We equip single-bay car washes and need a touchless automatic car wash machine: it goes round a parked car and cleans it with water jets and foam, and no brush touches the paint. The pump room beside each bay already exists.

1. Volume: 200 machines a year.
2. Cars: up to 5,000 mm long, 2,000 mm wide over the mirrors and 1,850 mm high. The machine finds the car's ends itself, washes roof and all four sides, and has its lowest side jet no more than 400 mm above the floor.
3. Pace: one lap in 40 s or less; 50 cars a day, four laps each, 300 days a year.
4. Bay: 3,700 mm between reinforced concrete walls, each up to 20 mm out of place; 9,500 mm long; 3,900 mm under the ceiling. The floor stays clear, except for pipes along the foot of a wall.
5. Mass: 650 kg at most, with everything that carries the machine.
6. Supplies arrive at the left wall: water at 76 L/min and 100 bar in 28 mm tube, foam and wax in 12 mm tube.
7. Power: 400 V three-phase, 1.4 kW at most in the bay.
8. Environment: spray and detergent all day; IP44 for everything electrical.
9. Contact: only soft surfaces may meet the car. If the machine touches a mirror or an open door, it gives way fore and aft as well as in and out, at no more than 200 N measured 1,100 mm above the floor. It then stops, and recovers without tools or spare parts.
10. Light on both sides of the car shows that the machine is running.
11. Cost: 8,000 euros in parts and labour, without the pump room.

---

**What the car and the pump decide**

1. **One arm that circles the car.** A portal with jets on both sides needs two sets of side jets. At 86 bar a size 02 nozzle passes 4.2 L/min and a size 04 passes 8.4. Eight side jets and five top jets take 8 × 4.2 + 5 × 8.4 = 76 L/min, which is all the pump gives. A second side set makes 110. So one L-shaped arm turns under a travelling carriage. The carriage runs overhead, because the floor stays clear.

2. **A fixed arm radius.** The upright leg hangs 1,300 mm from the pivot. Its padding stays at least 1,130 mm from the pivot at 1,850 mm height, against the car's half width of 1,000. Its outside reaches about 1,375, and the wall is at 1,850. A cross slide would add an axis for room that is already there, so cost rules it out.

3. **Travel and lap.** A working stroke of 4,500 mm puts the corner of a 5,000 mm car at √(250² + 1,000²) = 1,031 mm from the pivot, inside the 1,130. At 440 mm/s and 7 rpm a lap takes 9,000/440 + 60/7 = 29 s, about 33 with ramps of 1 s. Full travel is 5,500 mm. Two downward ultrasonic sensors, ahead and behind, find the car.

**Hanging it between walls that are not true**

4. **Clamped beams.** Two cross beams and two short wall arms, all 80 × 80 × 4 box, lie on wall brackets under U-bolts and slide to suit the bay. Beams cut to length and welded on site would need a survey of every bay. The worst rail load is 250 × 9.81/2 N plus the arm's moment. With all 44 kg of arm taken at 1.3 m that moment is 561 N m, so 1,226 + 561/1.92 = 1,520 N. With the rail's weight, 1.8 kN hangs up to 600 mm beyond a bracket: 1.08 kN m, about 40 MPa.

5. **Rails** are 50 × 90 × 4 box, two lengths of 3,400 a side, on slotted hangers with shims for level and gauge.

**Moving on soapy rails**

6. **Travel drive.** A 0.55 kW induction motor gives 3.75 N m. Through a 20:1 worm at about 72 % that is 54 N m, or 900 N at the 120 mm wheels. The estimated need is 15 N m running and 40 at peak. A second servo would cost more and grip no better: wet tyres pass only an estimated 280 to 620 N, depending on where the arm points, which is short of the 40/0.06 = 667 N of that peak. Position therefore comes from an encoder on an undriven wheel. Limit switches trip 350 mm before the buffers, against an estimated skid of 290.

7. **Swing drive.** A 750 W servo gives 2.39 × 80 × 0.5 = 95 N m through a worm, 190 at peak. The estimated need is 40 running and 100 at peak. Two 6208 bearings 88 mm apart carry 561/0.088 = 6.4 kN each from the arm's weight.

8. **Endless turning.** Reversing on alternate laps would save the rotary union, but 60,000 laps a year would twist the hose each time. A rotary union and a slip ring take that duty. The union sits on its own rotor; a short hose inside a dry riser feeds it, so no second bearing forces it sideways.

**Letting go of a mirror, but not of the jets**

9. **A ball-ramp knuckle.** Eight side jets push about 9.2 N each, with levers that add up to 8.26 m: 76 N m, or about 57 after the leg's weight. A leg that hangs freely would swing out. A shear pin would need a spare after every knock. Instead, three balls in 40° ramps sit under a spring on each of two crossed axes:
   - Fore and aft: 1,730 N × 0.035 × tan 40° = 51 N m, or 44 N at 1,100 mm height.
   - In and out: 3,454 N gives 101 N m. That is about 150 N at mirror height in the worst direction, against the running jets.

   Dogs stop both axes at 30°. Shallow outer ramps and the leg's weight bring it back, and a switch reports each knock.

10. **Beam and leg** are 304 weldments. The beam is 50 × 50 × 3 box, whose 44 mm inside houses the 40 mm side spring. Water runs in a separate pipe below it.

**Bringing hoses to a carriage that moves 5.5 m**

11. **A folding boom.** A cable chain needs a long tray beside the rail. A 1,950 mm jib on the wall and a 1,570 mm link need two tubes and a few bearings, and serve the cost aim. The farthest point is √(2,750² + 1,804²) = 3,289 mm away; the boom reaches about 3,500. One conduit carries two hoses, four cables and an earth wire, and no hose bends tighter than 180 mm.

**Making 200 a year**

- Frame plates: S235, laser-cut, folded where needed, galvanised. This asks for flat blanks and one thickness per part.
- Rails, beams and struts: sawn box section, drilled in jigs where they need holes.
- Spindle, axles and riser: turned stainless.
- Knuckle body: sand-cast brass, then milled. Its blocks are milled from brass bar.
- Covers: vacuum-formed 4 mm ASA with 2.6° draft. An injection mould at 100,000 euros would add 500 to each machine in the first year.
- Padding: moulded self-skinning foam halves.
- Bought: motors, reducers, bearings, union, slip ring, sensors, nozzles, springs, hoses, connectors.

**Assembly and service**

1. Weld and galvanise the frame. Weld the arm's water seams first, then face its flanges.
2. Join the struts to the right end plate with the travel drive. Bring in the pivot, with swing drive and union, from the open left end; add the riser, then the left end plate and the wheels.
3. Lower the hose through the riser, screw the union's housing onto it and pin the housing to the riser. Set the riser's collar last.
4. Build the knuckle. Its nuts draw washers onto shoulders, so there is nothing to adjust.
5. On site, anchor brackets, clamp beams, level rails, set the carriage on, and fit hooks and boom.
6. Hang the arm, fit padding, covers and lamps, connect at the service plate, and home both axes.

For service, the beam padding and hood open once their straps are undone, and the sensor outriggers unscrew from outside to free the centre covers.

**Check against the brief**

1. Volume: the processes suit 200 a year; assembly hours are to be worked out.
2. Car size: a car 100 mm off the bay's middle brings its corner to √(250² + 1,100²) = 1,128 mm, against the padding's 1,130. How far off cars may stand must be asked of the buyer; more needs a longer stroke or a wider arm. 232 mm remain under the hood and, with the car centred, about 100 at its corners. Jets reach the roof from about 300 mm, the sides from 250, the ends from 2,250 + 1,250 − 2,500 = 1,000; cleaning is to be tested. Lowest jet 350 mm: met. Finding the car's ends: to be tested.
3. Lap: calculated at about 33 s; the 7 s left allow gentler ramps, but on soapy rails the sum below falls short, and grip there is to be tested. Duty of 60,000 laps a year: to be tested.
4. Bay: met. Beam ends keep 10 mm with both walls 20 mm in. The arm sweeps about 8,250 mm, the conduit tops out at 3,503 mm, and only the water pipe touches the floor.
5. Mass: estimated at 555 kg, 250 that move and 305 on the walls; to be tested by weighing.
6. Supplies: met, with unions for 28 and 12 mm tube, rated above 100 bar.
7. Power: the motors' rated output and the 24 V supply add up to 1.37 kW; losses come on top. But at 7 rpm the servo turns at 7 × 80 = 560 of its 3,000 rpm, where its rated torque gives 0.14 kW instead of 0.75. That makes 0.76 kW in all and leaves 0.64 for losses; the actual draw is to be tested.
8. IP44: bought electrical parts are IP65 or better; the sealed lamp tubes are to be tested. Zinc, polycarbonate and tyres must be proved in the buyer's detergent.
9. Contact: foam covers the arm, and fabric hook-and-loop straps, 20 mm wide with their hooks turned inward, hold it. Moulded nylon ties would put hard bands against the paint. Soft contact is to be tested, and so is the straps' hold in detergent; release calculated at 44 N and up to 150 N, to be tested, like the leg's return. At 1,100 mm height the 30° give 1,162 × sin 30° = 581 mm, and a 1 s stop from 7 rpm takes 477, so switch and relay must act within 0.1 s.
10. Light: met, one LED tube on each side.
11. Cost: not costed; parts and labour must be priced against the 8,000 euros before release. The boom, the induction motor, the formed covers and the missing cross slide serve it.

Still open:
- Wet wheels can slip at a hard start, so ramps must stay gentle. On soapy rails the driven pair passes an estimated 0.12 × 1,226 = 147 N, and running takes 15/0.06 = 250. Unless measuring shows less, both axles must be driven, and the encoder then needs a free wheel of its own.
- With 40 N m of running, a fore-and-aft contact reaches the swing's rated torque at (95 − 40)/1.3 = 42 N, so above about 1.05 m before the knuckle lets go, and the servo's torque alarm has to stop the machine. That alarm trips at 95 N m, under the estimated peak of 100, so the swing's ramps must be lengthened.
- The multicore's slack bow has only about 20 mm to spare; its length must be checked over the full travel.
- The leg's droop with the arm fore and aft is still to be measured.

design.py (build123d, millimetres) builds the pieces and their assembly, and ends with product, the parts list, where each made piece names the folder of its shop programs. Its other words: bodies: what moves as one, the first standing still; joins: how the copies of a body hold; joints: a tree, each at 0 in the pose drawn; stops: copies that meet at the end of a range; loops: pins that close a linkage; couples: gears, screws, belts and cables; followers: pushed along until they touch; springs: their two ends; cables: drawn only; order: each copy with the way it comes from, and how far; show: about six seconds of the product at work; stands: false if it is held, hung or bolted down; mounted: what a wall, door or bench holds; planet: wheels on a carrier; yearly: how many are made in a year; spec: the ratings, loads, sizes and flows of such a product; drives: what moves each axis; tools: tool points with their payload; unit: two parts of one bought reducer or screw. Part 1 of 5:

FILE: design.py
"""Touchless car wash: a carriage on two overhead rails, with one spray arm that turns without end."""
import functools
import math

from build123d import *


# ---- Rails and hangers
RAIL_X, RAIL_TOP = 960, 2750
RAIL_W, RAIL_H, RAIL_WALL = 50, 90, 4
RAIL_LENGTH, SPLICE_Y = 3400, 900  # two lengths a side, butted at the middle hanger
RAIL_Z = RAIL_TOP - RAIL_H / 2
RAIL_IN, RAIL_OUT = RAIL_X - RAIL_W / 2, RAIL_X + RAIL_W / 2
TRAVEL = (-1850, 3650)
THICK, PLATE, BRACKET, STRIP = 10, 8, 6, 4  # the four steel sheets
BEND_R = {BRACKET: 8, STRIP: 5}
BAY_HALF, CROSS_Z, CROSS_SIDE, CROSS_WALL = 1850, 2990, 80, 4
PAD_L, PAD_W, PAD_T, PAD_PITCH, PAD_INSET = 100, 60, 15, 50, 60  # tapped pads
SHIM_T = 2  # thinner or thicker shims set the gauge of the rails
HANGER_X, HANGER_W, HANGER_FOOT, HANGER_RIM = RAIL_OUT + PAD_T + SHIM_T, 130, 32, 15
LEVEL_PLAY, WALL_GAP = 10, 30  # a rail is levelled in the slots of its hangers; the beams slide on their brackets, so each wall may be 20 out
BEAM_REACH = BAY_HALF - THICK - WALL_GAP
WALL_ARM_LENGTH = BEAM_REACH - HANGER_X + 12
WALL_PLATE, WALL_PLATE_DROP, ANCHOR_PITCH, ANCHOR_L = (180, 260), 70, (130, 200), 110
SHELF_Z, SHELF_SIZE, GUSSET_SIZE = CROSS_Z - CROSS_SIDE / 2, (300, 130), (290, 180)
U_BOLT_X, U_BOLT_PITCH, U_BOLT_L = (75, 275), 94, 110
STOP_W, STOP_H, STOP_Z, BUFFER_X, BUFFER_D, BUFFER_H = 42, 50, 2695, 908, 30, 30
# From 440 mm/s, on soapy rails that grip with 0.12, the carriage stops in 290; a switch stays on its flag as far as the buffer.
FLAG_L, FLAG_H, FLAG_T, FLAG_Z, FLAG_LEAD, HOME_LEAD = 390, 40, 15, 2700, 350, 450
SERVICE_Y, SERVICE_Z, SERVICE_SIZE, SERVICE_LEG, SERVICE_ANCHOR = 1150, 2800, (130, 200), 100, (70, -70)
WATER_AT, FOAM_AT, SOCKETS_AT = (48, 0), (100, 0), [(45, -60), (100, -55), (100, 55), (45, 60)]  # out from the wall, and along it
UNIONS = {28: (36, 41, 46), 12: (18, 22, 24)}  # DIN 2353 L, by tube: thread, flats, flats of the lock nut
UNION_REACH, UNION_DEPTH, UNION_TOP, PLUG_TOP = 42, 7.5, 80, 85
SERVICE_STUD, ROOF_STUD, LUG_L, LUG_D = (118, -86), (-40, -62), 22, 6  # earth studs
STANDPIPE_D, STANDPIPE_WALL, STANDPIPE_R, STANDPIPE_RUN = 28, 2, 85, 600
WALL_CLIPS = (700, 2300)

# ---- Carriage frame, under the covers
END_X = 886  # outer face of an end plate
END_HALF, END_BOTTOM, END_TOP = 368, 2340, 2900
END_WINDOWS = [(2460, 300, 70), (2802, 260, 115)]  # height, width, depth
STRUT_W, STRUT_H, STRUT_WALL = 60, 40, 3
STRUT_HALF = END_X - PLATE - THICK
FLANGE_L, FLANGE_H, FLANGE_PITCH = 120, 56, 90
LOW_Y, LOW_Z, HIGH_Y, HIGH_Z = 170, 2385, 220, 2580
LOW_TOP, HIGH_TOP = LOW_Z + STRUT_H / 2, HIGH_Z + STRUT_H / 2
RIVET_D, RIVET_HEAD = 9, 1.5  # blind rivet nuts M6 in the struts
PIVOT_PAD_X, PIVOT_SIZE = 90, (280, 400)
PIVOT_UNDER = LOW_TOP + PAD_T
PIVOT_TOP = PIVOT_UNDER + THICK
HOOK_Y, HOOK_FOOT, HOOK_BOTTOM, HOOK_TOP, HOOK_GAP, HOOK_WEB = 330, 62, 2622, 2720, 2, 30
HOOK_BOLTS = [(292, 2645), (292, 2698)]
SWITCH_Y, SWITCH_GAP, HOME_GAP = 190, 3.5, 2.5
LEAD_HOLE = (325, 2535)
BELLY_SIZE, BELLY_T, BELLY_X, BELLY_HOLE = (1480, 392), 2, (-680, -230, 230, 680), 90
BRIDGE_TOP, BRIDGE_HALF, BRIDGE_LEG, BRIDGE_PITCH = 2900, 150, 80, 110
ROOF_GLANDS = [(-120, -28), (-120, 28), (-78, 28), (-78, -28)]

# ---- Travel drive; the wheels apart
WHEEL_Y, WHEEL_D, WHEEL_FLANGE_D, WHEEL_PLAY = 290, 120, 150, 2
RIM_D, RIM_GROOVES = 110, (68, 88)  # under the tyre
AXLE_Z = RAIL_TOP + WHEEL_D / 2
SHAFT_D = 25
KEY, ARM_KEY = (8, 7, 40, 4, 3.3), (10, 8, 50, 5, 3.3)  # DIN 6885 A: width, height, length, depth in shaft and in hub
SHORT_KEY, LONG_KEY = (8, 7, 25, 4, 3.3), (8, 7, 90, 4, 3.3)
KEY_INSET, SHORT_KEY_INSET = 30, 16
HUB_D, HUB_FLANGE_D, HUB_START, HUB_FLANGE, HUB_SEAT, HUB_END, HUB_GRUB = 44, 90, 10, 26, 34, 84, 18  # out from the end plate
TREAD_START, TREAD_END = RAIL_IN - WHEEL_PLAY - END_X, 101
WHEEL_BOLT_R, WHEEL_BOLT_SEAT = 36, 61
CENTRE_HALF, AXLE_STUB = 319, 48
COUPLING_D, COUPLING_HUB, SHAFT_GAP = 55, 30, 18  # jaw coupling, size 24
UNIT_PITCH, UNIT_MID, UNIT_GRUB, UNIT_TOP, UNIT_HOLE = 70, 16, 31, 35.8, 62.5  # size 205
PILLOW_H, PILLOW_BASE, PILLOW_PITCH = 36.5, (15, 140, 38), 105  # size 205
B6205, B6208 = (25, 33.6, 52, 15), (40, 52.6, 80, 18)  # bore, inner ring, outside, width
IDLER_SPAN, IDLER_FLANGE_D, IDLER_FLANGE_T, IDLER_BODY_D, IDLER_LENGTH = 53, 120, 12, 72, 78
ENCODER_BORE, ENCODER_D, ENCODER_L, ENCODER_PITCH, ENCODER_STUB, ENCODER_GAP = 12, 50, 52, 63, 38, 12
TRAVEL_GEAR = dict(centres=50, half=43, spigot=70, bolts=85, sleeve=92, bore=25, neck=90, ratio=20)  # size 50 worm reducer
SWING_GEAR = dict(centres=63, half=52, spigot=80, bolts=95, sleeve=112, bore=28, neck=100, ratio=80)  # size 63
GEAR_X, GEAR_FLANGE, WORM_D = 200, 10, 32
MOTOR_FLANGE, MOTOR_BOLTS, MOTOR_SPIGOT, MOTOR_SHAFT, MOTOR_D, MOTOR_L = 120, 100, 80, 19, 156, 237  # IEC 80 B14
MOTOR_ENTRY = (52, 97, -102)
SERVO_SIDE, SERVO_BOLTS, SERVO_SPIGOT, SERVO_L, SERVO_PLUGS = 80, 90, 70, 145, (-60, -120)  # 80 mm servo flange
SERVO_FLANGE, SERVO_PLUG_H = 9, 28
PEDESTAL_Y = (172, 268)

# ---- Pivot
HOUSING_D, HOUSING_SPIGOT, HOUSING_BOLT_R, HOUSING_TOP = 120, 86, 51, 2560
SEAL = (50, 72, 8)
SEAL_Z, LOWER_BEARING_Z, SPACER_L = 2425, 2445, 70
UPPER_BEARING_Z = LOWER_BEARING_Z + B6208[3] + SPACER_L
LOCKNUT_Z = UPPER_BEARING_Z + B6208[3]
COLLAR_Z, COLLAR_D, COLLAR_H, HOME_BOLT = LOCKNUT_Z + 12, 52, 22, 50
SWING_Z = 2677
SWING_KEY_Z = SWING_Z - 10  # low in the reducer's sleeve, so that the keyway ends below the spindle's water port
TORQUE_ARM, TORQUE_BUSH = 150, (36, 14)
STAND_TOP, STAND_LEG, STAND_FOOT, STAND_HALF, STAND_BOLTS = 2615, 122, 66, 70, (45, 88)
SPINDLE_FOOT, SPINDLE_TOP, SPINDLE_BORE, NECK_D, NECK_TOP = 2160, 2738, 12, 42, 2350
SLIP_D, SLIP_ROTOR_D, SLIP_Z, SLIP_H, SLIP_TAB, SLIP_COLLAR = 119, 72, 2368, 42, 72, 16
G12, G14 = (20.955, 1.814), (13.157, 1.337)  # ISO 228 pipe threads: major diameter, pitch
PORT_D, PIPE_THREAD = 11.8, 14
UNION_D, UNION_H, UNION_FLATS, UNION_PIN_Z = 50, 108, 46, 84

# ---- Feed head
RISER_D, RISER_BORE = 30, 26
RISER_Z, RISER_JOURNAL, RISER_SPIGOT, RISER_MOUTH = 2872, 120, 33, (29, 30)  # mouth: bore and depth, clear of the hose's ferrule
FEED_SIZE, FEED_Z, FEED_PORTS = (56, 40, 96), 3034, (36, 74)
RISER_L = FEED_Z - RISER_Z
FEED_THREAD, FEED_SPIGOT, FEED_RELIEF = (27, 1), 14, (25.4, 2)  # the riser screws onto the feed block
SWIVEL_D, SWIVEL_H, SWIVEL_FLANGE, SWIVEL_PILOT = 56, 60, (120, 10), (50, 3)
SWIVEL_BUSH, SET_COLLAR = (35, 39, 26, 47, 2), (56, 16)  # bore, outside, length, flange and its thickness; DIN 705 A 35
HOSE_D, HOSE_BORE, HOSE_STUD, HOSE_SEAT, HOSE_FERRULE = 20, 12.7, 13, 20, (23, 46)  # EN 857 1SC, DN12
HOSE_Z = (SPINDLE_TOP + UNION_H, FEED_Z - FEED_SPIGOT)
FORK_W, FORK_REACH, FORK_SLOT, TORQUE_PIN = 44, 36, (16, 10), (8, 20)
VALVE_L, FERRULE_L = 58, 55
CONDUIT_D, CONDUIT_BORE, CONDUIT_RIB = 66, 56, 14

# ---- Supply boom: a jib on the wall and a link to the feed head carry the conduit, about 400 over the rail
JIB_X, JIB_Y, JIB_Z = THICK + PILLOW_H - BAY_HALF, SPLICE_Y, 3115
JIB_L, JIB_SECTION, JIB_TAIL, JIB_NOSE, JIB_LUG = 1950, (40, 60, 2), 25, 60, (120, 30)
JIB_PLATE, JIB_PLATE_Z, JIB_ANCHORS, JIB_BEARINGS = (180, 230), 3265, (3236, 3352), (3160, 3280)
LINK_L, LINK_SIDE, LINK_TAIL, LINK_END_L, LINK_PIVOT = 1570, 25, 15, 20, (18, 36, 12)
LINK_BUSH = (10, 12, 5, 18, 1)  # bore, outside, length, flange and its thickness
ROD_END = dict(eye=32, eye_width=12, ball=22.2, ball_width=16, reach=54, thread=33)  # M12
ELBOW_Z = JIB_Z - JIB_SECTION[1] / 2 + 2.5 + ROD_END["ball_width"] / 2
CONDUIT_L, ELBOW_SETBACK, CONDUIT_TIES = 55 * CONDUIT_RIB, 440, (2, 27, 52)  # the length that is tied to each arm; the ribs under the ties
MOUTH_OUT, MOUTH_Z, ARCH_R, ARCH_TOP = 54, 3150, 250, 3470  # the conduit's end on the wall
ROOF_BOW, TRUNK_BOW = 150, 210  # how far the cables bow aside between roof and conduit

COVER_T, DRAFT = 4, 2.6
LEAN = math.tan(math.radians(DRAFT))
COVER_HALF, COVER_Y, COVER_Z, COVER_H, COVER_EDGE, COVER_RIM = 875, 370, 2625, 560, 12, 2
PANEL_HALF, PANEL_Z, PANEL_RISE, PANEL_R, PANEL_BLEND = 808, (-262, 260), 10, 105, 12
RECESS_RIM, RECESS_FLOOR, RECESS_DEPTH = (740, -238, 52), (717, -197, -16), 40  # half width, bottom, top
BELLY_CUT, ROOF_CUT, OPENING_R = (650, 720, 90), (142, 55), 10
TAB_X, TAB_W, TAB_LOW_Y, TAB_HIGH_Y = 440, 40, 262, 155
BOSS_D, BOSS_H, SLEEVE_D = 84, 7, 10
CAP_X, CAP_DEPTH, CAP_HALF, CAP_Z, CAP_EDGE = 905, 380, 360, (2334, 2902), 22
CAP_FACE, CAP_CHAMFER, CAP_UNDERCUT = (288, 2500, 2832), 62, 88  # outer face: half width, bottom, top
NOTCH_X, NOTCH_Z, CORNER_R = 1063, 2634, 12
STAYS, STAY_D = [(-110, 2605), (110, 2605), (0, 2530)], 20
RIM_TAB_X, RIM_TAB_Z, RIM_HOLE_D = 920, 2400, 11  # a screw in each side carries the rim
STAY_L = CAP_X + CAP_DEPTH - COVER_T - END_X

# ---- Lights and sensors
LIGHT_X, LIGHT_Z, LIGHT_HALF, LIGHT_D, LIGHT_WALL = 1430, 2400, 500, 120, 3
LID_D, LID_FLANGE, LID_T, LID_GLAND = 126, 8, 24, 32
TUBE_SEAT, TUBE_SEAT_L = 116, 18  # the ends of the extruded tube are bored for the O-rings
LIGHT_ARM_Y, LIGHT_ARM_D, CLIP_REACH = 260, 35, 76
LIGHT_ARM_L = LIGHT_X - CLIP_REACH - END_X
CORE_SIDE, CORE_HALF = 20, LIGHT_HALF - LID_T
LED_BOARD, LED_SCREWS, LED_PLUG, LED_OFFSET, PCB_T = (450, 20), (-215, 0, 215), 202, 235, 1.6
SONAR_Z, SONAR_ANGLE, OUTRIGGER_L, OUTRIGGER_SIDE, ROOT_KNEE, ROOT_H = 2590, 39, 678, 25, 378, 60
ROOT_BOLTS, ROOT_SEAT, SONAR_REACH = (302, 340), 27, 30
FOOT_W, FOOT_PITCH = 36, 44  # the outrigger unscrews from outside, and frees the centre cover
SONAR_BODY = (-118, -94, 26, 54)  # from its plate: face, end of the head, end of the thread, top
SWITCH_L, SMALL_SWITCH_L = 66, 45
GLANDS = {12: (15, 22, 6.5), 20: (24, 26, 13)}  # flats, height, bore
BOX_X, BOX_SIZE, BOX_WALL, BOX_LUG, ENTRY_Z, BOARD_Z = -480, (160, 280, 70), 4, 55, 25, 18
BOARD_SIZE, BOARD_PITCH, BOARD_ROWS = (100, 240), 88, (90, 228)
RIGHT_ENTRIES = dict(trunk=-80, home=-30, front_sonar=0, right_light=30, slip_ring=60, arm_home=90)
LEFT_ENTRIES = dict(encoder=-60, entry_limit=-30, exit_limit=0, left_light=30, rear_sonar=60)

# ---- Arm, in its own frame: x out along the beam
ARM_ANGLE = 206
BEAM_Z, BEAM_SIDE, BEAM_WALL = 2262, 50, 3
MANIFOLD_Z, MANIFOLD_D, PIPE_WALL = 2205, 27, 3
ARM_HUB, ARM_HUB_Z, NOSE_D, SEAT_D, SEAT_Z, ARM_KEY_Z = (70, 66, 112), 2186, 28, 35, 2229, 2268
ARM_HUB_TOP = ARM_HUB_Z + ARM_HUB[2]
SOCKET, FLANGE_T, FLANGE_BLANK = 4, 11, 12  # the flanges are faced after welding
TOP_JETS, SLANT_JET, JET_SLANT = (130, 320, 510, 700), 890, 35
JET_BOSS_D, JET_BOSS_L, JET_SPIGOT = 18, 20, 12
BEAM_LEAD_X, LEAD_Y, LEAD_DROP = (85, 800), 26, 62
KNEE_X, SLANT, LEG_D, LEG_BEND_R, LEG_FOOT = 1300, 19, 32, 200, 310
UPPER_JETS, LOWER_JETS = (230, 470), range(1450, 340, -220)

# ---- Breakaway knuckle, under the hood
KNUCKLE_X, CHEEK_T, KNUCKLE_STEP, KNOCK = 1040, 32, 22, 30
TIP_X, TIP_Z = 1090, 2160  # the lower stem
# Three balls roll between two like ramp rings, so the knuckle needs no grease to let go or to come back.
# Sideways 1,730 N of spring let go at 51 N m: 44 N at a door mirror and 67 N at 1.5 m, or 57 and 87 N m on the swing, which is rated 95.
# In and out 3,450 N let go at 101 N m; the jets, less the leg's weight, press with 57.
RING_D, RING_T, RING_GAP, BALL_D, BALL_R = 86, 6.5, 4, 11.906, 35  # balls of 15/32 inch
RAMP_D, RAMP_SLOPES, RAMP_R, RAMP_END = 12, (40, 7), 10, 17  # groove; slope at the seat and beyond the crest; radius over the crest; degrees to its end
DOG_D, DOG_H, DOG_ANGLE, DOG_ROOT, GAP_D, GAP_DEPTH, GAP_R = 47, 6.7, 60 - KNOCK, 0.5, 54, 3, 3  # three dogs on each ring end the swing
BALL_Z, STEM_D = RING_T + RING_GAP / 2, 25
CAGE_D, CAGE_T = (50, 88), 3
KNOCK_SWITCH_ANGLE, KNOCK_SWITCH_GAP = 14, 0.8
BLOCK_Z, BLOCK_T, BLOCK_HALF, BLOCK_DROP, LEG_SEAT = 2 * RING_T + RING_GAP, 40, 47, 76, 50
SPRING_D, SPRING_BORE, SPRING_L, THRUST, RACE_T = 40, 20, 45.5, (20, 35, 10), 3.5  # the springs are 51 long when free; thrust bearing 51104
SPACER_WASHER = (37, 21, 4)  # on the softer side spring, so that both stems are alike
SIDE_SPRING_L = SPRING_L - SPACER_WASHER[2]
SPRING_Z = BLOCK_Z + BLOCK_T
WASHER_Z = SPRING_Z + SPRING_L + THRUST[2]  # the washer seats on a shoulder, so there is nothing to set
CHEEK_Y = -BLOCK_Z - BLOCK_T / 2
BEAM_END = KNUCKLE_X - BLOCK_Z - BLOCK_T - FLANGE_T
BEAM_BOLTS = [(u, v) for u in (20, -57) for v in (-38, 38)]
LEG_BOLTS = [(u, v) for u in (-31, 31) for v in (-11, 11)]
SIN, COS = math.sin(math.radians(SLANT)), math.cos(math.radians(SLANT))
KNEE_RUN = (KNEE_X - TIP_X) / SIN

# ---- Padding
BEAM_PAD, BEAM_PAD_X, BEAM_PAD_Z, BEAM_PAD_R = (150, 160), (-88, 1022), 2232, 45
HOOD_X, HOOD_CLEAR = 1025, 120
HOOD_ROWS = [(2082, 1004, 1224, 103, 86), (2120, 992, 1216, 106, 86), (2160, 980, 1205, 106, 85), (2205, 958, 1190, 102, 78),  # z, from, to, half width, corner
             (2250, 932, 1168, 95, 68), (2285, 925, 1138, 87, 56), (2308, 935, 1102, 68, 45), (2318, 955, 1064, 42, 30)]
HOOD_ROOM = [(2076, 1030, 1206, 70, 62), (2120, 1010, 1192, 74, 62), (2170, 1002, 1172, 74, 55), (2215, 1004, 1130, 70, 40)]
PAD_D, PAD_START, PAD_KNEE_R, PAD_LEAN = 120, 63, 500, 1.1
SHIN = [(0, 120), (130, 120), (310, 134), (520, 154), (780, 170), (1010, 182), (1130, 174), (1185, 160), (1200, 124)]  # down from the knee, diameter
WRAPS = range(20, 900, 95)
THIGH_STRAPS, SHIN_STRAPS, BEAM_STRAPS = (170, 365, 540), (160, 345, 620), (225, 415, 605, 795)  # the first stays clear of the hood when the leg folds
STRAP_W, STRAP_T, TIE_W, PAD_GRIP = 20, 1.6, 7.6, 0.5

CORE = {3: 2.5, 4: 3.3, 6: 5, 8: 6.8, 10: 8.5, 12: 10.2, 20: 18.5, G14[0]: PORT_D, G12[0]: 19.1}  # tap drills
PITCH = {3: 0.5, 4: 0.7, 6: 1, 8: 1.25, 10: 1.5, 12: 1.75, 20: 1.5, G14[0]: G14[1], G12[0]: G12[1]}
X, Y, Z = Vector(1, 0, 0), Vector(0, 1, 0), Vector(0, 0, 1)
UP = (Align.CENTER, Align.CENTER, Align.MIN)
BOTH = (1, -1)


# ======================================================================== features
def at(point, axis=Z, across=None):
    """A place whose z lies along axis, and its x along across."""
    return Location(Plane(origin=point, z_dir=axis, x_dir=across))


def polar(radius, angle):
    return radius * math.cos(math.radians(angle)), radius * math.sin(math.radians(angle))


def ring_of(radius, count, start=0):
    return [polar(radius, start + 360 * k / count) for k in range(count)]


def grid(a, b):
    return [(u * a / 2, v * b / 2) for u in BOTH for v in BOTH]


def hole(point, along, d, depth, **more):
    """A drilled hole; depth is that of its full diameter."""
    return dict(at=Vector(point), along=Vector(along).normalized(), d=d, depth=depth, **more)


def tapped(point, along, size, length, through=False, pitch=None, depth=None, **more):
    core = size - pitch if pitch else CORE[size]
    pitch = pitch or PITCH[size]
    depth = depth or length + (0.5 if through else 2) * pitch
    return hole(point, along, core, depth, tap=size, pitch=pitch, length=length, through=through, **more)


def moved(place, holes):
    plane = Plane(place)
    return [{**h, "at": plane.from_local_coords(h["at"]), "along": plane.from_local_coords(h["along"]) - plane.origin} for h in holes]


def drill(holes):
    """Cuts the holes from the part in hand: bore, drill point, thread at its major diameter, countersink."""
    tools = []
    for h in holes:
        r, depth = h.get("ream", h["d"]) / 2, h["depth"]
        side = [(r, -0.01), (r, depth), (0, depth + (0 if h.get("flat") else 0.6 * r))]
        if "tap" in h:
            end = min(h["length"] + 0.01 * h["through"], depth)
            side[:1] = [(h["tap"] / 2, -0.01), (h["tap"] / 2, end), (r, end)]
        if "sink" in h:
            side[:1] = [(h["sink"] / 2 + 0.01, -0.01), (side[0][0], h["sink"] / 2 - side[0][0])]
        section = Face(Wire.make_polygon([(a, 0, b) for a, b in [(0, -0.01), *side]]))
        tools.append(Solid.revolve(section, 360, Axis.Z).moved(at(h["at"], h["along"])))
    add(tools, mode=Mode.SUBTRACT)


def stepped(start, *steps, edge=0.5, bore=False):
    """The line (diameter, z) of a turned face from steps (diameter, end), with its edges chamfered."""
    line, way = [], -1 if bore else 1
    for k, (d, end) in enumerate(steps):
        for z, other, inward in ((start, k - 1, 1), (end, k + 1, -1)):
            proud = not 0 <= other < len(steps) or way * (d - steps[other][0]) > 2 * edge
            line += [(d - way * 2 * edge, z), (d, z + inward * edge)][::inward] if proud else [(d, z)]
        start = end
    return line


def half_section(outside, inside=None, grooves=()):
    """The section of a turned piece; grooves are (floor diameter, mouth diameter, from, to), with the run of sloped flanks if they have any."""
    inside = inside or [(0, outside[0][1]), (0, outside[-1][1])]
    with BuildSketch(Plane.XZ) as section:
        Polygon(*[(d / 2, z) for d, z in [*outside, *inside[::-1]]], align=None)
        for floor, mouth, z0, z1, *run in grooves:
            corners = [(floor / 2, z0), (mouth / 2, z0 - sum(run)), (mouth / 2, z1 + sum(run)), (floor / 2, z1)]
            Polygon(*corners[::1 if mouth > floor else -1], align=None, mode=Mode.SUBTRACT)
    return section.sketch


def box_section(w, h, wall):
    with BuildSketch() as section:
        RectangleRounded(w, h, 2 * wall)
        RectangleRounded(w - 2 * wall, h - 2 * wall, wall, mode=Mode.SUBTRACT)
    return section.sketch


def bent_section(line, t):
    """The edge of a sheet, t thick, bent along the middle line (x, z)."""
    with BuildLine() as middle:
        FilletPolyline(*line, radius=BEND_R[t] + t / 2)
    with BuildSketch(Plane.XZ) as section:
        trace(middle.edges(), line_width=t)
    return section.sketch


def slab(x0, x1, y0, y1, z0, z1, mode=Mode.ADD):
    with Locations(((x0 + x1) / 2, (y0 + y1) / 2, (z0 + z1) / 2)):
        Box(abs(x1 - x0), abs(y1 - y0), abs(z1 - z0), mode=mode)


def round_bar(d, z0, z1, mode=Mode.ADD, place=Location()):
    with Locations(place * Pos(0, 0, (z0 + z1) / 2)):
        Cylinder(d / 2, abs(z1 - z0), mode=mode)


def hexagon(flats, z):
    with BuildSketch(Plane.XY.offset(z)) as section:
        RegularPolygon(flats / 2, 6, major_radius=False)
    return section.sketch


def shaft_keyways(d, places, key=KEY):
    """Closed keyways on the +x side of a shaft."""
    with BuildSketch(Plane.YZ.offset(d / 2 - key[3])) as slots:
        with Locations(*[(0, z) for z in places]):
            SlotOverall(key[2], key[0], rotation=90)
    return slots.sketch


def hub_keyway(d, z0, z1, key=KEY):
    slab(0, d / 2 + key[4], -key[0] / 2, key[0] / 2, z0, z1, Mode.SUBTRACT)


# ======================================================================== rails and hangers
def make_rail():
    with BuildPart() as rail:
        extrude(box_section(RAIL_W, RAIL_H, RAIL_WALL), RAIL_LENGTH / 2, both=True)
    return rail.part


def make_cross_beam():
    with BuildPart() as beam:
        extrude(box_section(CROSS_SIDE, CROSS_SIDE, CROSS_WALL), BEAM_REACH, both=True)
    return beam.part


def make_wall_arm():
    with BuildPart() as arm:
        extrude(box_section(CROSS_SIDE, CROSS_SIDE, CROSS_WALL), WALL_ARM_LENGTH)
    return arm.part


def make_wall_plate():
    with BuildPart() as plate:
        with BuildSketch():
            RectangleRounded(*WALL_PLATE, 12)
            with Locations(*grid(*ANCHOR_PITCH)):
                Circle(9, mode=Mode.SUBTRACT)
        extrude(amount=THICK)
    return plate.part


U_BOLT_SPOTS = [(x, s * U_BOLT_PITCH / 2) for x in U_BOLT_X for s in BOTH]


def make_shelf():
    """A beam lies on it, under two U-bolts; no weld on the beam carries the carriage."""
    with BuildPart() as shelf:
        with BuildSketch() as outline:
            Rectangle(*SHELF_SIZE, align=(Align.MIN, Align.CENTER))
            fillet(outline.vertices().group_by(Axis.X)[-1], 12)
            with Locations(*U_BOLT_SPOTS):
                Circle(6.75, mode=Mode.SUBTRACT)
        extrude(amount=PLATE)
    return shelf.part


def make_gusset():
    (long, deep), toe = GUSSET_SIZE, 15
    with BuildPart() as gusset:
        with BuildSketch():
            Polygon((0, -toe), (0, -deep), (toe, -deep), (long, -toe), (long, 0), (toe, 0), align=None)
        extrude(amount=BRACKET)
    return gusset.part


def hanger(pads):
    """Hangs from a beam through its window; its foot is bolted to the pads of the rails."""
    top, foot = CROSS_Z - RAIL_Z, max(max(pads) + PAD_L / 2 + 5, HANGER_W / 2)
    with BuildPart() as plate:
        with BuildSketch() as outline:
            side = [(foot, -HANGER_FOOT), (foot, HANGER_FOOT), (HANGER_W / 2, top - CROSS_SIDE), (HANGER_W / 2, top + CROSS_SIDE / 2 + HANGER_RIM)]
            Polygon(*side, *[(-u, v) for u, v in side[::-1]], align=None)
            fillet(outline.vertices().group_by(Axis.Y)[0] + outline.vertices().group_by(Axis.Y)[-1], 10)
            with Locations((0, top - 0.3)):
                RectangleRounded(CROSS_SIDE + 0.6, CROSS_SIDE + 0.6, 2 * CROSS_WALL, mode=Mode.SUBTRACT)
            with Locations(*[(pad + s * PAD_PITCH / 2, 0) for pad in pads for s in BOTH]):
                SlotCenterToCenter(2 * LEVEL_PLAY, 13.5, rotation=90, mode=Mode.SUBTRACT)
        extrude(amount=THICK)
    return plate.part


def make_end_hanger():
    return hanger([0])


def make_splice_hanger():
    return hanger([-PAD_INSET, PAD_INSET])


PAD_HOLES = [tapped((s * PAD_PITCH / 2, 0, PAD_T), -Z, 12, PAD_T, True) for s in BOTH]


def make_bolt_pad():
    with BuildPart() as pad:
        Box(PAD_L, PAD_W, PAD_T, align=UP)
        drill(PAD_HOLES)
    return pad.part


def make_shim():
    """Drops over the two loosened bolts of a pad."""
    with BuildPart() as shim:
        with BuildSketch():
            RectangleRounded(PAD_L, PAD_W, 5)
            with Locations(*[(s * PAD_PITCH / 2, -PAD_W / 2) for s in BOTH]):
                SlotCenterToCenter(PAD_W, 13, rotation=90, mode=Mode.SUBTRACT)
        extrude(amount=SHIM_T)
    return shim.part


STOP_HOLES = [tapped((RAIL_IN - BUFFER_X, 0, THICK), -Z, 8, THICK, True)]


def make_stop_plate():
    with BuildPart() as stop:
        with BuildSketch() as outline:
            Rectangle(STOP_W, STOP_H, align=(Align.MIN, Align.CENTER))
            fillet(outline.vertices().group_by(Axis.X)[-1], 10)
        extrude(amount=THICK)
        drill(STOP_HOLES)
    return stop.part


def make_switch_flag():
    with BuildPart() as flag:
        Box(FLAG_H, FLAG_T, FLAG_L)
    return flag.part


SERVICE_LINE = [(BRACKET / 2, -SERVICE_LEG), (BRACKET / 2, -BRACKET / 2), (SERVICE_SIZE[0], -BRACKET / 2)]
SERVICE_HOLES = [tapped((x, y, 0), -Z, size, BRACKET, True) for size, spots in ((20, SOCKETS_AT), (6, [SERVICE_STUD])) for x, y in spots]
SERVICE_ANCHORS = [(s * SERVICE_ANCHOR[0], SERVICE_ANCHOR[1]) for s in BOTH]


def make_service_plate():
    """Each line from the pump room ends here in a union or socket of its own."""
    with BuildPart() as plate:
        extrude(bent_section(SERVICE_LINE, BRACKET), SERVICE_SIZE[1] / 2, both=True)
        with BuildSketch():
            for spot, (size, _, _) in zip((WATER_AT, FOAM_AT), UNIONS.values()):
                with Locations(spot):
                    Circle(size / 2 + 0.4)
        extrude(amount=-BRACKET, mode=Mode.SUBTRACT)
        with BuildSketch(Plane.YZ):
            with Locations(*SERVICE_ANCHORS):
                Circle(9)
        extrude(amount=BRACKET, mode=Mode.SUBTRACT)
        drill(SERVICE_HOLES)
    return plate.part


STANDPIPE_LINE = [Vector(0, 0, SERVICE_Z - UNION_REACH + UNION_DEPTH), Vector(0, 0, STANDPIPE_D / 2), Vector(0, STANDPIPE_RUN, STANDPIPE_D / 2)]


def make_standpipe():
    """Brings the water from the pump room, along the floor and up the wall."""
    with BuildPart() as pipe:
        with BuildLine() as path:
            FilletPolyline(*STANDPIPE_LINE, radius=STANDPIPE_R)
        with BuildSketch(Plane(STANDPIPE_LINE[0])):
            Circle(STANDPIPE_D / 2)
            Circle(STANDPIPE_D / 2 - STANDPIPE_WALL, mode=Mode.SUBTRACT)
        sweep(path=path.wire())
    return pipe.part


# ======================================================================== supply boom
JIB_PLATE_HOLES = [tapped((s * PILLOW_PITCH / 2, z + UNIT_MID - JIB_PLATE_Z, THICK), -Z, 10, THICK, True) for z in JIB_BEARINGS for s in BOTH]
JIB_ANCHOR_SPOTS = [(s * ANCHOR_PITCH[0] / 2, z - JIB_PLATE_Z) for z in JIB_ANCHORS for s in BOTH]


def make_jib_plate():
    with BuildPart() as plate:
        with BuildSketch():
            RectangleRounded(*JIB_PLATE, 12)
            with Locations(*JIB_ANCHOR_SPOTS):
                Circle(9, mode=Mode.SUBTRACT)
        extrude(amount=THICK)
        drill(JIB_PLATE_HOLES)
    return plate.part


JIB_HOLES = [hole((0, JIB_SECTION[1] / 2, 0), -Y, SHAFT_D, JIB_SECTION[1] + 1)]


def make_jib():
    with BuildPart() as tube:
        extrude(Plane.XY.offset(-JIB_TAIL) * box_section(*JIB_SECTION), JIB_TAIL + JIB_L - JIB_NOSE)
        drill(JIB_HOLES)
    return tube.part


JIB_PIN_TOP = JIB_BEARINGS[1] + UNIT_TOP - JIB_Z
JIB_PIN = stepped(-JIB_SECTION[1] / 2 - 6, (SHAFT_D, JIB_PIN_TOP), edge=1)
JIB_PIN_HOLES = [tapped((0, 0, JIB_PIN_TOP), -Z, 8, 21)]


def make_jib_pin():
    with BuildPart() as pin:
        revolve(half_section(JIB_PIN), Axis.Z)
        drill(JIB_PIN_HOLES)
    return pin.part


def make_jib_lug():
    with BuildPart() as lug:
        with BuildSketch():
            Rectangle(*JIB_LUG, align=(Align.MAX, Align.CENTER))
            Circle(JIB_LUG[1] / 2)
            Circle(6.25, mode=Mode.SUBTRACT)
        extrude(amount=BRACKET)
    return lug.part


LINK_TUBE_END = LINK_L - ROD_END["reach"]
LINK_HOLES = [hole((LINK_SIDE / 2, 0, 0), -X, LINK_BUSH[1], LINK_SIDE + 1)]


def make_link():
    """Rocks on the feed block, so that the jib's sag puts no moment on the riser."""
    with BuildPart() as tube:
        extrude(Plane.XY.offset(-LINK_TAIL) * box_section(LINK_SIDE, LINK_SIDE, 2), LINK_TAIL + LINK_TUBE_END)
        drill(LINK_HOLES)
    return tube.part


LINK_END_HOLES = [tapped((0, 0, LINK_END_L), -Z, 12, LINK_END_L, True)]


def make_link_end():
    with BuildPart() as end:
        Box(LINK_SIDE, LINK_SIDE, LINK_END_L, align=UP)
        drill(LINK_END_HOLES)
    return end.part


# ======================================================================== carriage frame
END_Z = (END_BOTTOM + END_TOP) / 2
END_HOLES = [tapped((s * y, SONAR_Z - END_Z, PLATE), -Z, 8, PLATE, True) for s in BOTH for y in ROOT_BOLTS]
STRUT_BOLT_SPOTS = [(s * y + k * FLANGE_PITCH / 2, z) for y, z in ((LOW_Y, LOW_Z), (HIGH_Y, HIGH_Z)) for s in BOTH for k in BOTH]


def make_end_plate():
    cuts = [(UNIT_HOLE, WHEEL_Y, AXLE_Z), (13, LIGHT_ARM_Y, LIGHT_Z), (18.5, SWITCH_Y, FLAG_Z), (16, *LEAD_HOLE),
            *[(11, WHEEL_Y + u, AXLE_Z + v) for u, v in grid(UNIT_PITCH, UNIT_PITCH)],
            *[(11, y, z) for y, z in HOOK_BOLTS + STRUT_BOLT_SPOTS if y > 0], *[(9, y, z) for y, z in STAYS if y >= 0]]
    with BuildPart() as plate:
        with BuildSketch():
            RectangleRounded(2 * END_HALF, END_TOP - END_BOTTOM, 20)
            for z, width, depth in END_WINDOWS:
                with Locations((0, z - END_Z)):
                    RectangleRounded(width, depth, 25, mode=Mode.SUBTRACT)
            for d, y, z in cuts:
                with Locations(*{(y, z - END_Z), (-y, z - END_Z)}):
                    Circle(d / 2, mode=Mode.SUBTRACT)
        extrude(amount=PLATE)
        drill(END_HOLES)
    return plate.part


LOW_STRUT_HOLES = [*[hole((0, -STRUT_H / 2, x), Y, RIVET_D, STRUT_WALL + 1) for x in BELLY_X],
                   *[hole((0, STRUT_H / 2, BOX_X + s * BOX_LUG), -Y, RIVET_D, STRUT_WALL + 1) for s in BOTH]]
HIGH_STRUT_HOLES = [hole((0, STRUT_H / 2, s * BRIDGE_PITCH / 2), -Y, RIVET_D, STRUT_WALL + 1) for s in BOTH]


def strut(holes):
    with BuildPart() as tube:
        extrude(box_section(STRUT_W, STRUT_H, STRUT_WALL), STRUT_HALF, both=True)
        drill(holes)
    return tube.part


def make_lower_strut():
    return strut(LOW_STRUT_HOLES)


def make_upper_strut():
    return strut(HIGH_STRUT_HOLES)


STRUT_FLANGE_HOLES = [tapped((s * FLANGE_PITCH / 2, 0, THICK), -Z, 10, THICK, True) for s in BOTH]


def make_strut_flange():
    with BuildPart() as flange:
        with BuildSketch():
            RectangleRounded(FLANGE_L, FLANGE_H, 8)
            SlotOverall(44, 24, mode=Mode.SUBTRACT)  # vent and drain
        extrude(amount=THICK)
        drill(STRUT_FLANGE_HOLES)
    return flange.part


PEDESTAL_HOLES = [hole((u, v, PLATE), -Z, 9, PLATE + 1) for u, v in ring_of(TRAVEL_GEAR["bolts"] / 2, 4, 45)]


def make_pedestal():
    gear, low = TRAVEL_GEAR, HIGH_Z - AXLE_Z
    with BuildPart() as plate:
        with BuildSketch() as outline:
            y0, y1 = (y - WHEEL_Y for y in PEDESTAL_Y)
            Polygon((y0, low - 38), (y1, low - 38), (56, -60), (56, 58), (-54, 58), (-54, -50), (y0, -170), align=None)
            fillet(outline.vertices(), 12)
            Circle(gear["spigot"] / 2 + 0.25, mode=Mode.SUBTRACT)
            with Locations((HIGH_Y - WHEEL_Y, low - 0.3)):
                RectangleRounded(STRUT_W + 0.6, STRUT_H + 0.6, 2 * STRUT_WALL, mode=Mode.SUBTRACT)
        extrude(amount=PLATE)
        drill(PEDESTAL_HOLES)
    return plate.part


PIVOT_BOLT_SPOTS = [(x + s * PAD_PITCH / 2, y) for x, y in grid(2 * PIVOT_PAD_X, 2 * LOW_Y) for s in BOTH]
STAND_BOLT_SPOTS = [(s * STAND_BOLTS[0], STAND_BOLTS[1]) for s in BOTH]
HOUSING_BOLT_SPOTS = ring_of(HOUSING_BOLT_R, 6, 30)
PIVOT_HOLES = [*[tapped((x, y, THICK), -Z, 10, THICK, True) for x, y in STAND_BOLT_SPOTS], tapped((SLIP_TAB, 0, THICK), -Z, 6, THICK, True),
               *[hole((x, y, THICK), -Z, 9, THICK + 1) for x, y in HOUSING_BOLT_SPOTS]]


def make_pivot_plate():
    with BuildPart() as plate:
        with BuildSketch():
            RectangleRounded(*PIVOT_SIZE, 12)
            Circle(HOUSING_SPIGOT / 2 + 0.25, mode=Mode.SUBTRACT)
            with Locations(*PIVOT_BOLT_SPOTS):
                Circle(7, mode=Mode.SUBTRACT)
        extrude(amount=THICK)
        drill(PIVOT_HOLES)
    return plate.part


def hat(foot, leg, height, t):
    half = [(foot, t / 2), (leg, t / 2), (leg, height - t / 2)]
    return [(-u, v) for u, v in half] + half[::-1]


STAND_H = STAND_TOP - PIVOT_TOP
STAND_LINE = [(STAND_FOOT, BRACKET / 2), (STAND_LEG, BRACKET / 2), (STAND_LEG, STAND_H - BRACKET / 2), (TORQUE_ARM + 20, STAND_H - BRACKET / 2)]
HOME_Z = COLLAR_Z + COLLAR_H / 2


def make_reducer_stand():
    """The arm's reducer rides on the spindle; this holds the end of its torque arm, and the arm's home switch."""
    with BuildPart() as stand:
        extrude(bent_section(STAND_LINE, BRACKET), STAND_HALF, both=True)
        with BuildSketch():
            with Locations(*[(y, x) for x, y in STAND_BOLT_SPOTS]):
                Circle(5.5)
            with Locations((TORQUE_ARM, 0)):
                SlotCenterToCenter(3, 10.5)
        extrude(amount=STAND_H, mode=Mode.SUBTRACT)
        round_bar(18.5, 0, TORQUE_ARM, Mode.SUBTRACT, at((0, 0, HOME_Z - PIVOT_TOP), X))
    return stand.part


BRIDGE_H, BRIDGE_SPAN = BRIDGE_TOP - HIGH_TOP - RIVET_HEAD, HIGH_Y - STRUT_W / 2 - 8
BRIDGE_LINE = hat(HIGH_Y + 22, BRIDGE_SPAN, BRIDGE_H, STRIP)
UNIT_BOLT_SPOTS = grid(UNIT_PITCH, UNIT_PITCH)
BRIDGE_HOLES = [*[tapped((y, -x, BRIDGE_H), -Z, 20, STRIP, True) for x, y in ROOF_GLANDS],
                *[hole((y, -x, BRIDGE_H), -Z, d, STRIP + 1) for d, spots in ((6.6, [ROOF_STUD]), (12, UNIT_BOLT_SPOTS)) for x, y in spots]]


def make_roof_bridge():
    with BuildPart() as bridge:
        extrude(bent_section(BRIDGE_LINE, STRIP), BRIDGE_LEG, both=True)
        with BuildSketch(Plane.XY.offset(BRIDGE_H - STRIP)):
            RectangleRounded(2 * ROOF_CUT[1] + 70, 2 * BRIDGE_HALF + 20, 15)
        extrude(amount=STRIP)
        with BuildSketch():
            Circle(SWIVEL_PILOT[0] / 2 + 0.25)
            with Locations(*grid(2 * HIGH_Y, BRIDGE_PITCH)):
                Circle(3.75)
        extrude(amount=BRIDGE_H, mode=Mode.SUBTRACT)
        with BuildSketch(Plane.YZ):
            with Locations((0, BRIDGE_H / 2)):
                RectangleRounded(2 * BRIDGE_LEG - 70, BRIDGE_H - 100, 20)
        extrude(amount=HIGH_Y, both=True, mode=Mode.SUBTRACT)
        drill(BRIDGE_HOLES)
    return bridge.part


def make_belly_plate():
    with BuildPart() as plate:
        with BuildSketch():
            RectangleRounded(*BELLY_SIZE, 10)
            Circle(BELLY_HOLE / 2, mode=Mode.SUBTRACT)
            with Locations(*[(x, s * LOW_Y) for x in BELLY_X for s in BOTH]):
                Circle(4, mode=Mode.SUBTRACT)
        extrude(amount=BELLY_T)
    return plate.part


HOOK_LINE = [(BRACKET / 2, -HOOK_FOOT), (BRACKET / 2, BRACKET / 2), (RAIL_OUT - END_X, BRACKET / 2)]


def make_hook():
    """Reaches under the rail, and meets the buffer with its web."""
    toe, height = RAIL_TOP - RAIL_H - HOOK_GAP - HOOK_BOTTOM, HOOK_TOP - HOOK_BOTTOM
    with BuildPart() as hook:
        extrude(bent_section(HOOK_LINE, BRACKET), height, dir=Y)
        with BuildSketch():
            with Locations((HOOK_WEB, toe)):
                RectangleRounded(2 * RAIL_W, 2 * RAIL_H, 6, align=(Align.MIN, Align.MIN))
        extrude(amount=BRACKET, mode=Mode.SUBTRACT)
        drill([hole((0, z - HOOK_BOTTOM, y - HOOK_Y), X, 11, BRACKET + 1) for y, z in HOOK_BOLTS])
    return hook.part


def make_mirrored_hook():
    with BuildPart() as hook:
        add(make_hook())
        mirror(about=Plane.XZ, mode=Mode.REPLACE)
    return hook.part


def wall_height(y, inset=0):
    """Half the height of a centre cover at y from the middle of the carriage, inset from its skin."""
    return COVER_H / 2 + (COVER_Y - y) * LEAN - inset * math.hypot(1, LEAN)


LOW_TAB_Y, HIGH_TAB_Y = LOW_Y + (STRUT_W + BRACKET) / 2, HIGH_Y - (STRUT_W + BRACKET) / 2
LOW_TAB_LINE = [(0, STRUT_H / 2 - 8), *[(y - LOW_TAB_Y, COVER_Z - wall_height(y, COVER_T + BRACKET / 2) - LOW_Z) for y in (LOW_TAB_Y, TAB_LOW_Y + 22)]]
HIGH_TAB_LINE = [(0, 8 - STRUT_H / 2), *[(y - HIGH_TAB_Y, COVER_Z + wall_height(y, COVER_T + BRACKET / 2) - HIGH_Z) for y in (HIGH_TAB_Y, TAB_HIGH_Y - 20)]]
LOW_TAB_HOLES = [tapped((TAB_LOW_Y - LOW_TAB_Y, 0, COVER_Z - wall_height(TAB_LOW_Y, COVER_T) - LOW_Z), (-LEAN, 0, 1), 6, BRACKET, True)]
HIGH_TAB_HOLES = [tapped((TAB_HIGH_Y - HIGH_TAB_Y, 0, COVER_Z + wall_height(TAB_HIGH_Y, COVER_T) - HIGH_Z), (-LEAN, 0, -1), 6, BRACKET, True)]


def tab(line, holes):
    with BuildPart() as strip:
        extrude(bent_section(line, BRACKET), TAB_W / 2, both=True)
        drill(holes)
    return strip.part


def make_lower_tab():
    return tab(LOW_TAB_LINE, LOW_TAB_HOLES)


def make_upper_tab():
    return tab(HIGH_TAB_LINE, HIGH_TAB_HOLES)


def cap_side(x, inset=0):
    """Half the width of an end cover at x from the end plate, inset from its skin."""
    return CAP_HALF + (CAP_X - END_X - x) * LEAN - inset * math.hypot(1, LEAN)


RIM_TAB_REACH = RIM_TAB_X - END_X
RIM_TAB_LINE = [(BRACKET / 2, CAP_HALF - 60), *[(x, cap_side(x, COVER_T + BRACKET / 2)) for x in (BRACKET / 2, RIM_TAB_REACH + 12)]]
RIM_TAB_HOLES = [tapped((RIM_TAB_REACH, 0, cap_side(RIM_TAB_REACH, COVER_T)), (-LEAN, 0, -1), 6, BRACKET, True)]


def make_rim_tab():
    return tab(RIM_TAB_LINE, RIM_TAB_HOLES)


# ======================================================================== travel drive
WHEEL = ([(WHEEL_FLANGE_D - 2, HUB_SEAT), (WHEEL_FLANGE_D, HUB_SEAT + 1), (WHEEL_FLANGE_D, TREAD_START - 3), (WHEEL_FLANGE_D - 14, TREAD_START),
          (RIM_D, TREAD_START), (RIM_D, TREAD_END)], stepped(HUB_SEAT, (HUB_D, TREAD_END), edge=1, bore=True), [(RIM_D - 2, RIM_D + 2, z - 3, z + 3) for z in RIM_GROOVES])
TYRE = [(WHEEL_D, TREAD_START), (WHEEL_D, TREAD_END - 2), (WHEEL_D - 4, TREAD_END)]
WHEEL_BOLT_SPOTS = ring_of(WHEEL_BOLT_R, 6, 30)
WHEEL_HOLES = [h for u, v in WHEEL_BOLT_SPOTS for h in (hole((u, v, TREAD_END), -Z, 11, TREAD_END - WHEEL_BOLT_SEAT, flat=True), hole((u, v, TREAD_END), -Z, 6.6, TREAD_END - HUB_SEAT + 1))]


def make_wheel():
    with BuildPart() as wheel:
        revolve(half_section(*WHEEL), Axis.Z)
        drill(WHEEL_HOLES)
    return wheel.part


def make_tyre():
    """Polyurethane of 92 Shore A, moulded onto the wheel and into its grooves."""
    with BuildPart() as tyre:
        revolve(half_section(TYRE), Axis.Z)
        revolve(half_section(WHEEL[0], None, WHEEL[2]), Axis.Z, mode=Mode.SUBTRACT)
    return tyre.part


WHEEL_HUB = (stepped(HUB_START, (HUB_D, HUB_FLANGE), (HUB_FLANGE_D, HUB_SEAT), (HUB_D - 0.05, HUB_END)), stepped(HUB_START, (SHAFT_D, HUB_END), bore=True))
WHEEL_HUB_HOLES = [*[tapped((u, v, HUB_SEAT), -Z, 6, HUB_SEAT - HUB_FLANGE, True) for u, v in WHEEL_BOLT_SPOTS],
                   tapped((0, HUB_D / 2, HUB_GRUB), -Y, 8, (HUB_D - SHAFT_D) / 2 + 1, True)]

def make_wheel_hub():
    with BuildPart() as hub:
        revolve(half_section(*WHEEL_HUB), Axis.Z)
        hub_keyway(SHAFT_D, HUB_START, HUB_END)
        drill(WHEEL_HUB_HOLES)
    return hub.part


def end_keys(half):
    return [s * (half - SHORT_KEY_INSET) for s in BOTH]


CENTRE_SHAFT = stepped(-CENTRE_HALF, (SHAFT_D, CENTRE_HALF), edge=1)


def make_centre_shaft():
    with BuildPart() as shaft:
        revolve(half_section(CENTRE_SHAFT), Axis.Z)
        extrude(shaft_keyways(SHAFT_D, [GEAR_X]), KEY[1], mode=Mode.SUBTRACT)
        extrude(shaft_keyways(SHAFT_D, end_keys(CENTRE_HALF), SHORT_KEY), KEY[1], mode=Mode.SUBTRACT)
    return shaft.part


IDLER_BEARINGS = (-PLATE - B6205[3], -PLATE - B6205[3] - IDLER_SPAN)  # inner faces of the two bearings
IDLER_BACK, IDLER_CLIP = -PLATE - IDLER_LENGTH, IDLER_BEARINGS[1] - 0.3
AXLE_STEPS = [(SHAFT_D, IDLER_BEARINGS[1] + B6205[3]), (31, IDLER_BEARINGS[0]), (SHAFT_D, 2), (SHAFT_D - 0.03, HUB_END)]
AXLE_START, HUB_KEY, AXLE_END = IDLER_BEARINGS[1] - AXLE_STUB, HUB_END - KEY_INSET, tapped((0, 0, HUB_END), -Z, 8, 20)
IDLER_AXLE = stepped(IDLER_BEARINGS[1] - ENCODER_STUB, (ENCODER_BORE, IDLER_BEARINGS[1] - 1), *AXLE_STEPS)
DRIVEN_AXLE = stepped(AXLE_START, (SHAFT_D - 0.03, IDLER_BEARINGS[1] - 1), *AXLE_STEPS)
DRIVE_HALF = (END_X + AXLE_START - CENTRE_HALF) / 2 - SHAFT_GAP
DRIVE_SHAFT = stepped(-DRIVE_HALF, (SHAFT_D, DRIVE_HALF), edge=1)


def make_drive_shaft():
    """Floats between two jaw couplings, and carries torque only."""
    with BuildPart() as shaft:
        revolve(half_section(DRIVE_SHAFT), Axis.Z)
        extrude(shaft_keyways(SHAFT_D, end_keys(DRIVE_HALF), SHORT_KEY), KEY[1], mode=Mode.SUBTRACT)
    return shaft.part


def make_driven_axle():
    with BuildPart() as axle:
        revolve(half_section(DRIVEN_AXLE), Axis.Z)
        extrude(shaft_keyways(SHAFT_D, [HUB_KEY]), KEY[1], mode=Mode.SUBTRACT)
        extrude(shaft_keyways(SHAFT_D, [AXLE_START + SHORT_KEY_INSET], SHORT_KEY), KEY[1], mode=Mode.SUBTRACT)
        drill([AXLE_END])
    return axle.part


def make_idler_axle():
    with BuildPart() as axle:
        revolve(half_section(IDLER_AXLE), Axis.Z)
        extrude(shaft_keyways(SHAFT_D, [HUB_KEY]), KEY[1], mode=Mode.SUBTRACT)
        drill([AXLE_END])
    return axle.part


IDLER_HOUSING = (stepped(IDLER_BACK, (IDLER_BODY_D, -PLATE - IDLER_FLANGE_T), (IDLER_FLANGE_D, -PLATE), (UNIT_HOLE - 0.4, -2)),
                 stepped(IDLER_BACK, (B6205[2], -PLATE), (45, -2), bore=True), [(55, 50, IDLER_CLIP - 2.15, IDLER_CLIP)])  # groove to DIN 472
IDLER_HOLES = [*[hole((u, v, -PLATE), -Z, 11, IDLER_FLANGE_T + 1) for u, v in grid(UNIT_PITCH, UNIT_PITCH)],
               *[tapped((0, s * ENCODER_PITCH / 2, IDLER_BACK), Z, 4, 9) for s in BOTH]]


def make_idler_housing():
    """The driven wheels run in the same housing as the idlers."""
    with BuildPart() as housing:
        revolve(half_section(*IDLER_HOUSING), Axis.Z)
        drill(IDLER_HOLES)
    return housing.part


# ======================================================================== pivot
def above(datum, line):
    """Heights over the floor, taken from a piece's own datum."""
    return [(*row[:-1], row[-1] - datum) for row in line]


HOUSING = (above(PIVOT_TOP, stepped(PIVOT_UNDER + 2, (HOUSING_SPIGOT, PIVOT_TOP), (HOUSING_D, HOUSING_TOP))),
           above(PIVOT_TOP, stepped(PIVOT_UNDER + 2, (62, SEAL_Z), (SEAL[1], LOWER_BEARING_Z), (B6208[2], HOUSING_TOP), bore=True)),
           [(83.5, 78, LOCKNUT_Z + 0.2 - PIVOT_TOP, LOCKNUT_Z + 2.85 - PIVOT_TOP)])  # groove to DIN 472
HOUSING_HOLES = [tapped((u, v, 0), Z, 8, 18) for u, v in HOUSING_BOLT_SPOTS]


def make_spindle_housing():
    with BuildPart() as housing:
        revolve(half_section(*HOUSING), Axis.Z)
        drill(HOUSING_HOLES)
    return housing.part


INNER_SPACER = (stepped(0, (50, SPACER_L)), stepped(0, (B6208[0] + 0.2, SPACER_L), bore=True))
OUTER_SPACER = (stepped(0, (B6208[2] - 0.2, SPACER_L)), stepped(0, (SEAL[1], SPACER_L), bore=True))


def make_inner_spacer():
    with BuildPart() as spacer:
        revolve(half_section(*INNER_SPACER), Axis.Z)
    return spacer.part


def make_outer_spacer():
    with BuildPart() as spacer:
        revolve(half_section(*OUTER_SPACER), Axis.Z)
    return spacer.part


ORING, ORING_GROOVE, ORING_DEPTH = 2.5, 3.3, 2
NOSE_RINGS = (MANIFOLD_Z - 12.5, MANIFOLD_Z + 12.5)


def gallery(d, z, half):
    """A water groove round a shaft; its flanks slope, so that O-rings ride over them."""
    return d - 4, d + 2, z - half, z + half, 4.5


def ring_grooves(d, heights):
    """For O-rings in a bore of diameter d."""
    return [(d + 2 * ORING_DEPTH, d - 2, z - ORING_GROOVE / 2, z + ORING_GROOVE / 2) for z in heights]


NOSE_THREAD, LOCKNUT_THREAD = (24, 2, SPINDLE_FOOT, ARM_HUB_Z - 2), (B6208[0], 1.5, LOCKNUT_Z + 12, LOCKNUT_Z + 1)
SPINDLE_LINE = stepped(SPINDLE_FOOT, (NOSE_THREAD[0], ARM_HUB_Z + 1), (NOSE_D - 0.07, SEAT_Z + 2), (SEAT_D - 0.06, ARM_HUB_TOP), (NECK_D, NECK_TOP), (SEAL[0], LOWER_BEARING_Z),
                       (B6208[0], LOCKNUT_THREAD[2]), (SWING_GEAR["bore"] - 0.02, SPINDLE_TOP), edge=1)
SPINDLE_GROOVES = [(21, 26, NOSE_THREAD[3], ARM_HUB_Z + 1), gallery(NOSE_D, MANIFOLD_Z, 5.5), (37.7, 42, LOCKNUT_Z - 2, LOCKNUT_Z + 1)]
SPINDLE = (above(ARM_HUB_TOP, SPINDLE_LINE), above(ARM_HUB_TOP, [(SPINDLE_BORE, SPINDLE_FOOT), (SPINDLE_BORE, SPINDLE_TOP)]),
           [(a, b, z0 - ARM_HUB_TOP, z1 - ARM_HUB_TOP, *run) for a, b, z0, z1, *run in SPINDLE_GROOVES])
SPINDLE_ENDS = [tapped((0, 0, SPINDLE_TOP - ARM_HUB_TOP), -Z, G12[0], PIPE_THREAD + 3), tapped((0, 0, SPINDLE_FOOT - ARM_HUB_TOP), Z, G14[0], 13)]
SPINDLE_PORT = [hole((-NOSE_D / 2, 0, MANIFOLD_Z - ARM_HUB_TOP), X, 10, NOSE_D)]


def make_spindle():
    """Hollow: water comes in at the top and leaves between the two O-rings of the arm hub."""
    with BuildPart() as spindle:
        revolve(half_section(*SPINDLE), Axis.Z)
        extrude(shaft_keyways(SEAT_D, [ARM_KEY_Z - ARM_HUB_TOP], ARM_KEY), ARM_KEY[1], mode=Mode.SUBTRACT)
        extrude(shaft_keyways(SWING_GEAR["bore"], [SWING_KEY_Z - ARM_HUB_TOP], LONG_KEY), KEY[1], mode=Mode.SUBTRACT)
        drill(SPINDLE_ENDS + SPINDLE_PORT)
    return spindle.part


COLLAR_L = SWING_Z - SWING_GEAR["sleeve"] / 2 - COLLAR_Z
COLLAR = (stepped(0, (COLLAR_D, COLLAR_H), (40, COLLAR_L)), stepped(0, (SWING_GEAR["bore"] + 0.1, COLLAR_L), bore=True))
COLLAR_HOLES = [tapped((COLLAR_D / 2, 0, COLLAR_H / 2), -X, 8, (COLLAR_D - SWING_GEAR["bore"]) / 2 + 1, True)]


def make_home_collar():
    """Stands on the spindle's shoulder, and carries the reducer."""
    with BuildPart() as collar:
        revolve(half_section(*COLLAR), Axis.Z)
        drill(COLLAR_HOLES)
    return collar.part


SWIVEL_HOUSING = (stepped(-SWIVEL_PILOT[1], (SWIVEL_PILOT[0], 0), SWIVEL_FLANGE, (SWIVEL_D, SWIVEL_H)), stepped(-SWIVEL_PILOT[1], (SWIVEL_BUSH[1], SWIVEL_H), bore=True))
SWIVEL_HOLES = [hole((u, v, 0), Z, 11, SWIVEL_FLANGE[1] + 1) for u, v in UNIT_BOLT_SPOTS]


def make_swivel_housing():
    """Its two bushes hold the riser upright, and take the boom's loads to the roof bridge."""
    with BuildPart() as housing:
        revolve(half_section(*SWIVEL_HOUSING), Axis.Z)
        drill(SWIVEL_HOLES)
    return housing.part


RISER = (stepped(0, (RISER_SPIGOT, STRIP), (SWIVEL_BUSH[0] - 0.06, RISER_JOURNAL), (RISER_D, RISER_L)), stepped(0, RISER_MOUTH, (RISER_BORE, RISER_L), bore=True))
RISER_TAP = tapped((0, 0, RISER_L), -Z, FEED_THREAD[0], FEED_SPIGOT + 2, pitch=FEED_THREAD[1], flat=True)


def make_riser():
    """A dry post under the feed block; the water goes down inside it, by a hose that leaves the rotary union free."""
    with BuildPart() as pipe:
        revolve(half_section(*RISER), Axis.Z)
        drill([RISER_TAP])
    return pipe.part


FORK_DROP = RISER_Z - SPINDLE_TOP - UNION_PIN_Z
FORK_LINE = [(-FORK_W / 2, STRIP / 2), (FORK_REACH, STRIP / 2), (FORK_REACH, -FORK_DROP - 20)]


def make_torque_fork():
    """Turns the union's housing with the riser, by a pin that is loose in its slot, so that the hose takes no twist."""
    with BuildPart() as fork:
        extrude(bent_section(FORK_LINE, STRIP), FORK_W / 2, both=True)
        round_bar(RISER_SPIGOT + 0.3, 0, STRIP, Mode.SUBTRACT)
        with BuildSketch(Plane.YZ.offset(FORK_REACH)):
            with Locations((0, -FORK_DROP)):
                SlotCenterToCenter(*FORK_SLOT, rotation=90)
        extrude(amount=STRIP, both=True, mode=Mode.SUBTRACT)
    return fork.part


FEED_NOSE = ([(FEED_THREAD[0] - 2, -FEED_SPIGOT), (FEED_THREAD[0], 1 - FEED_SPIGOT), (FEED_THREAD[0], 0)], None, [(FEED_RELIEF[0], FEED_THREAD[0] + 2, -FEED_RELIEF[1], 0)])
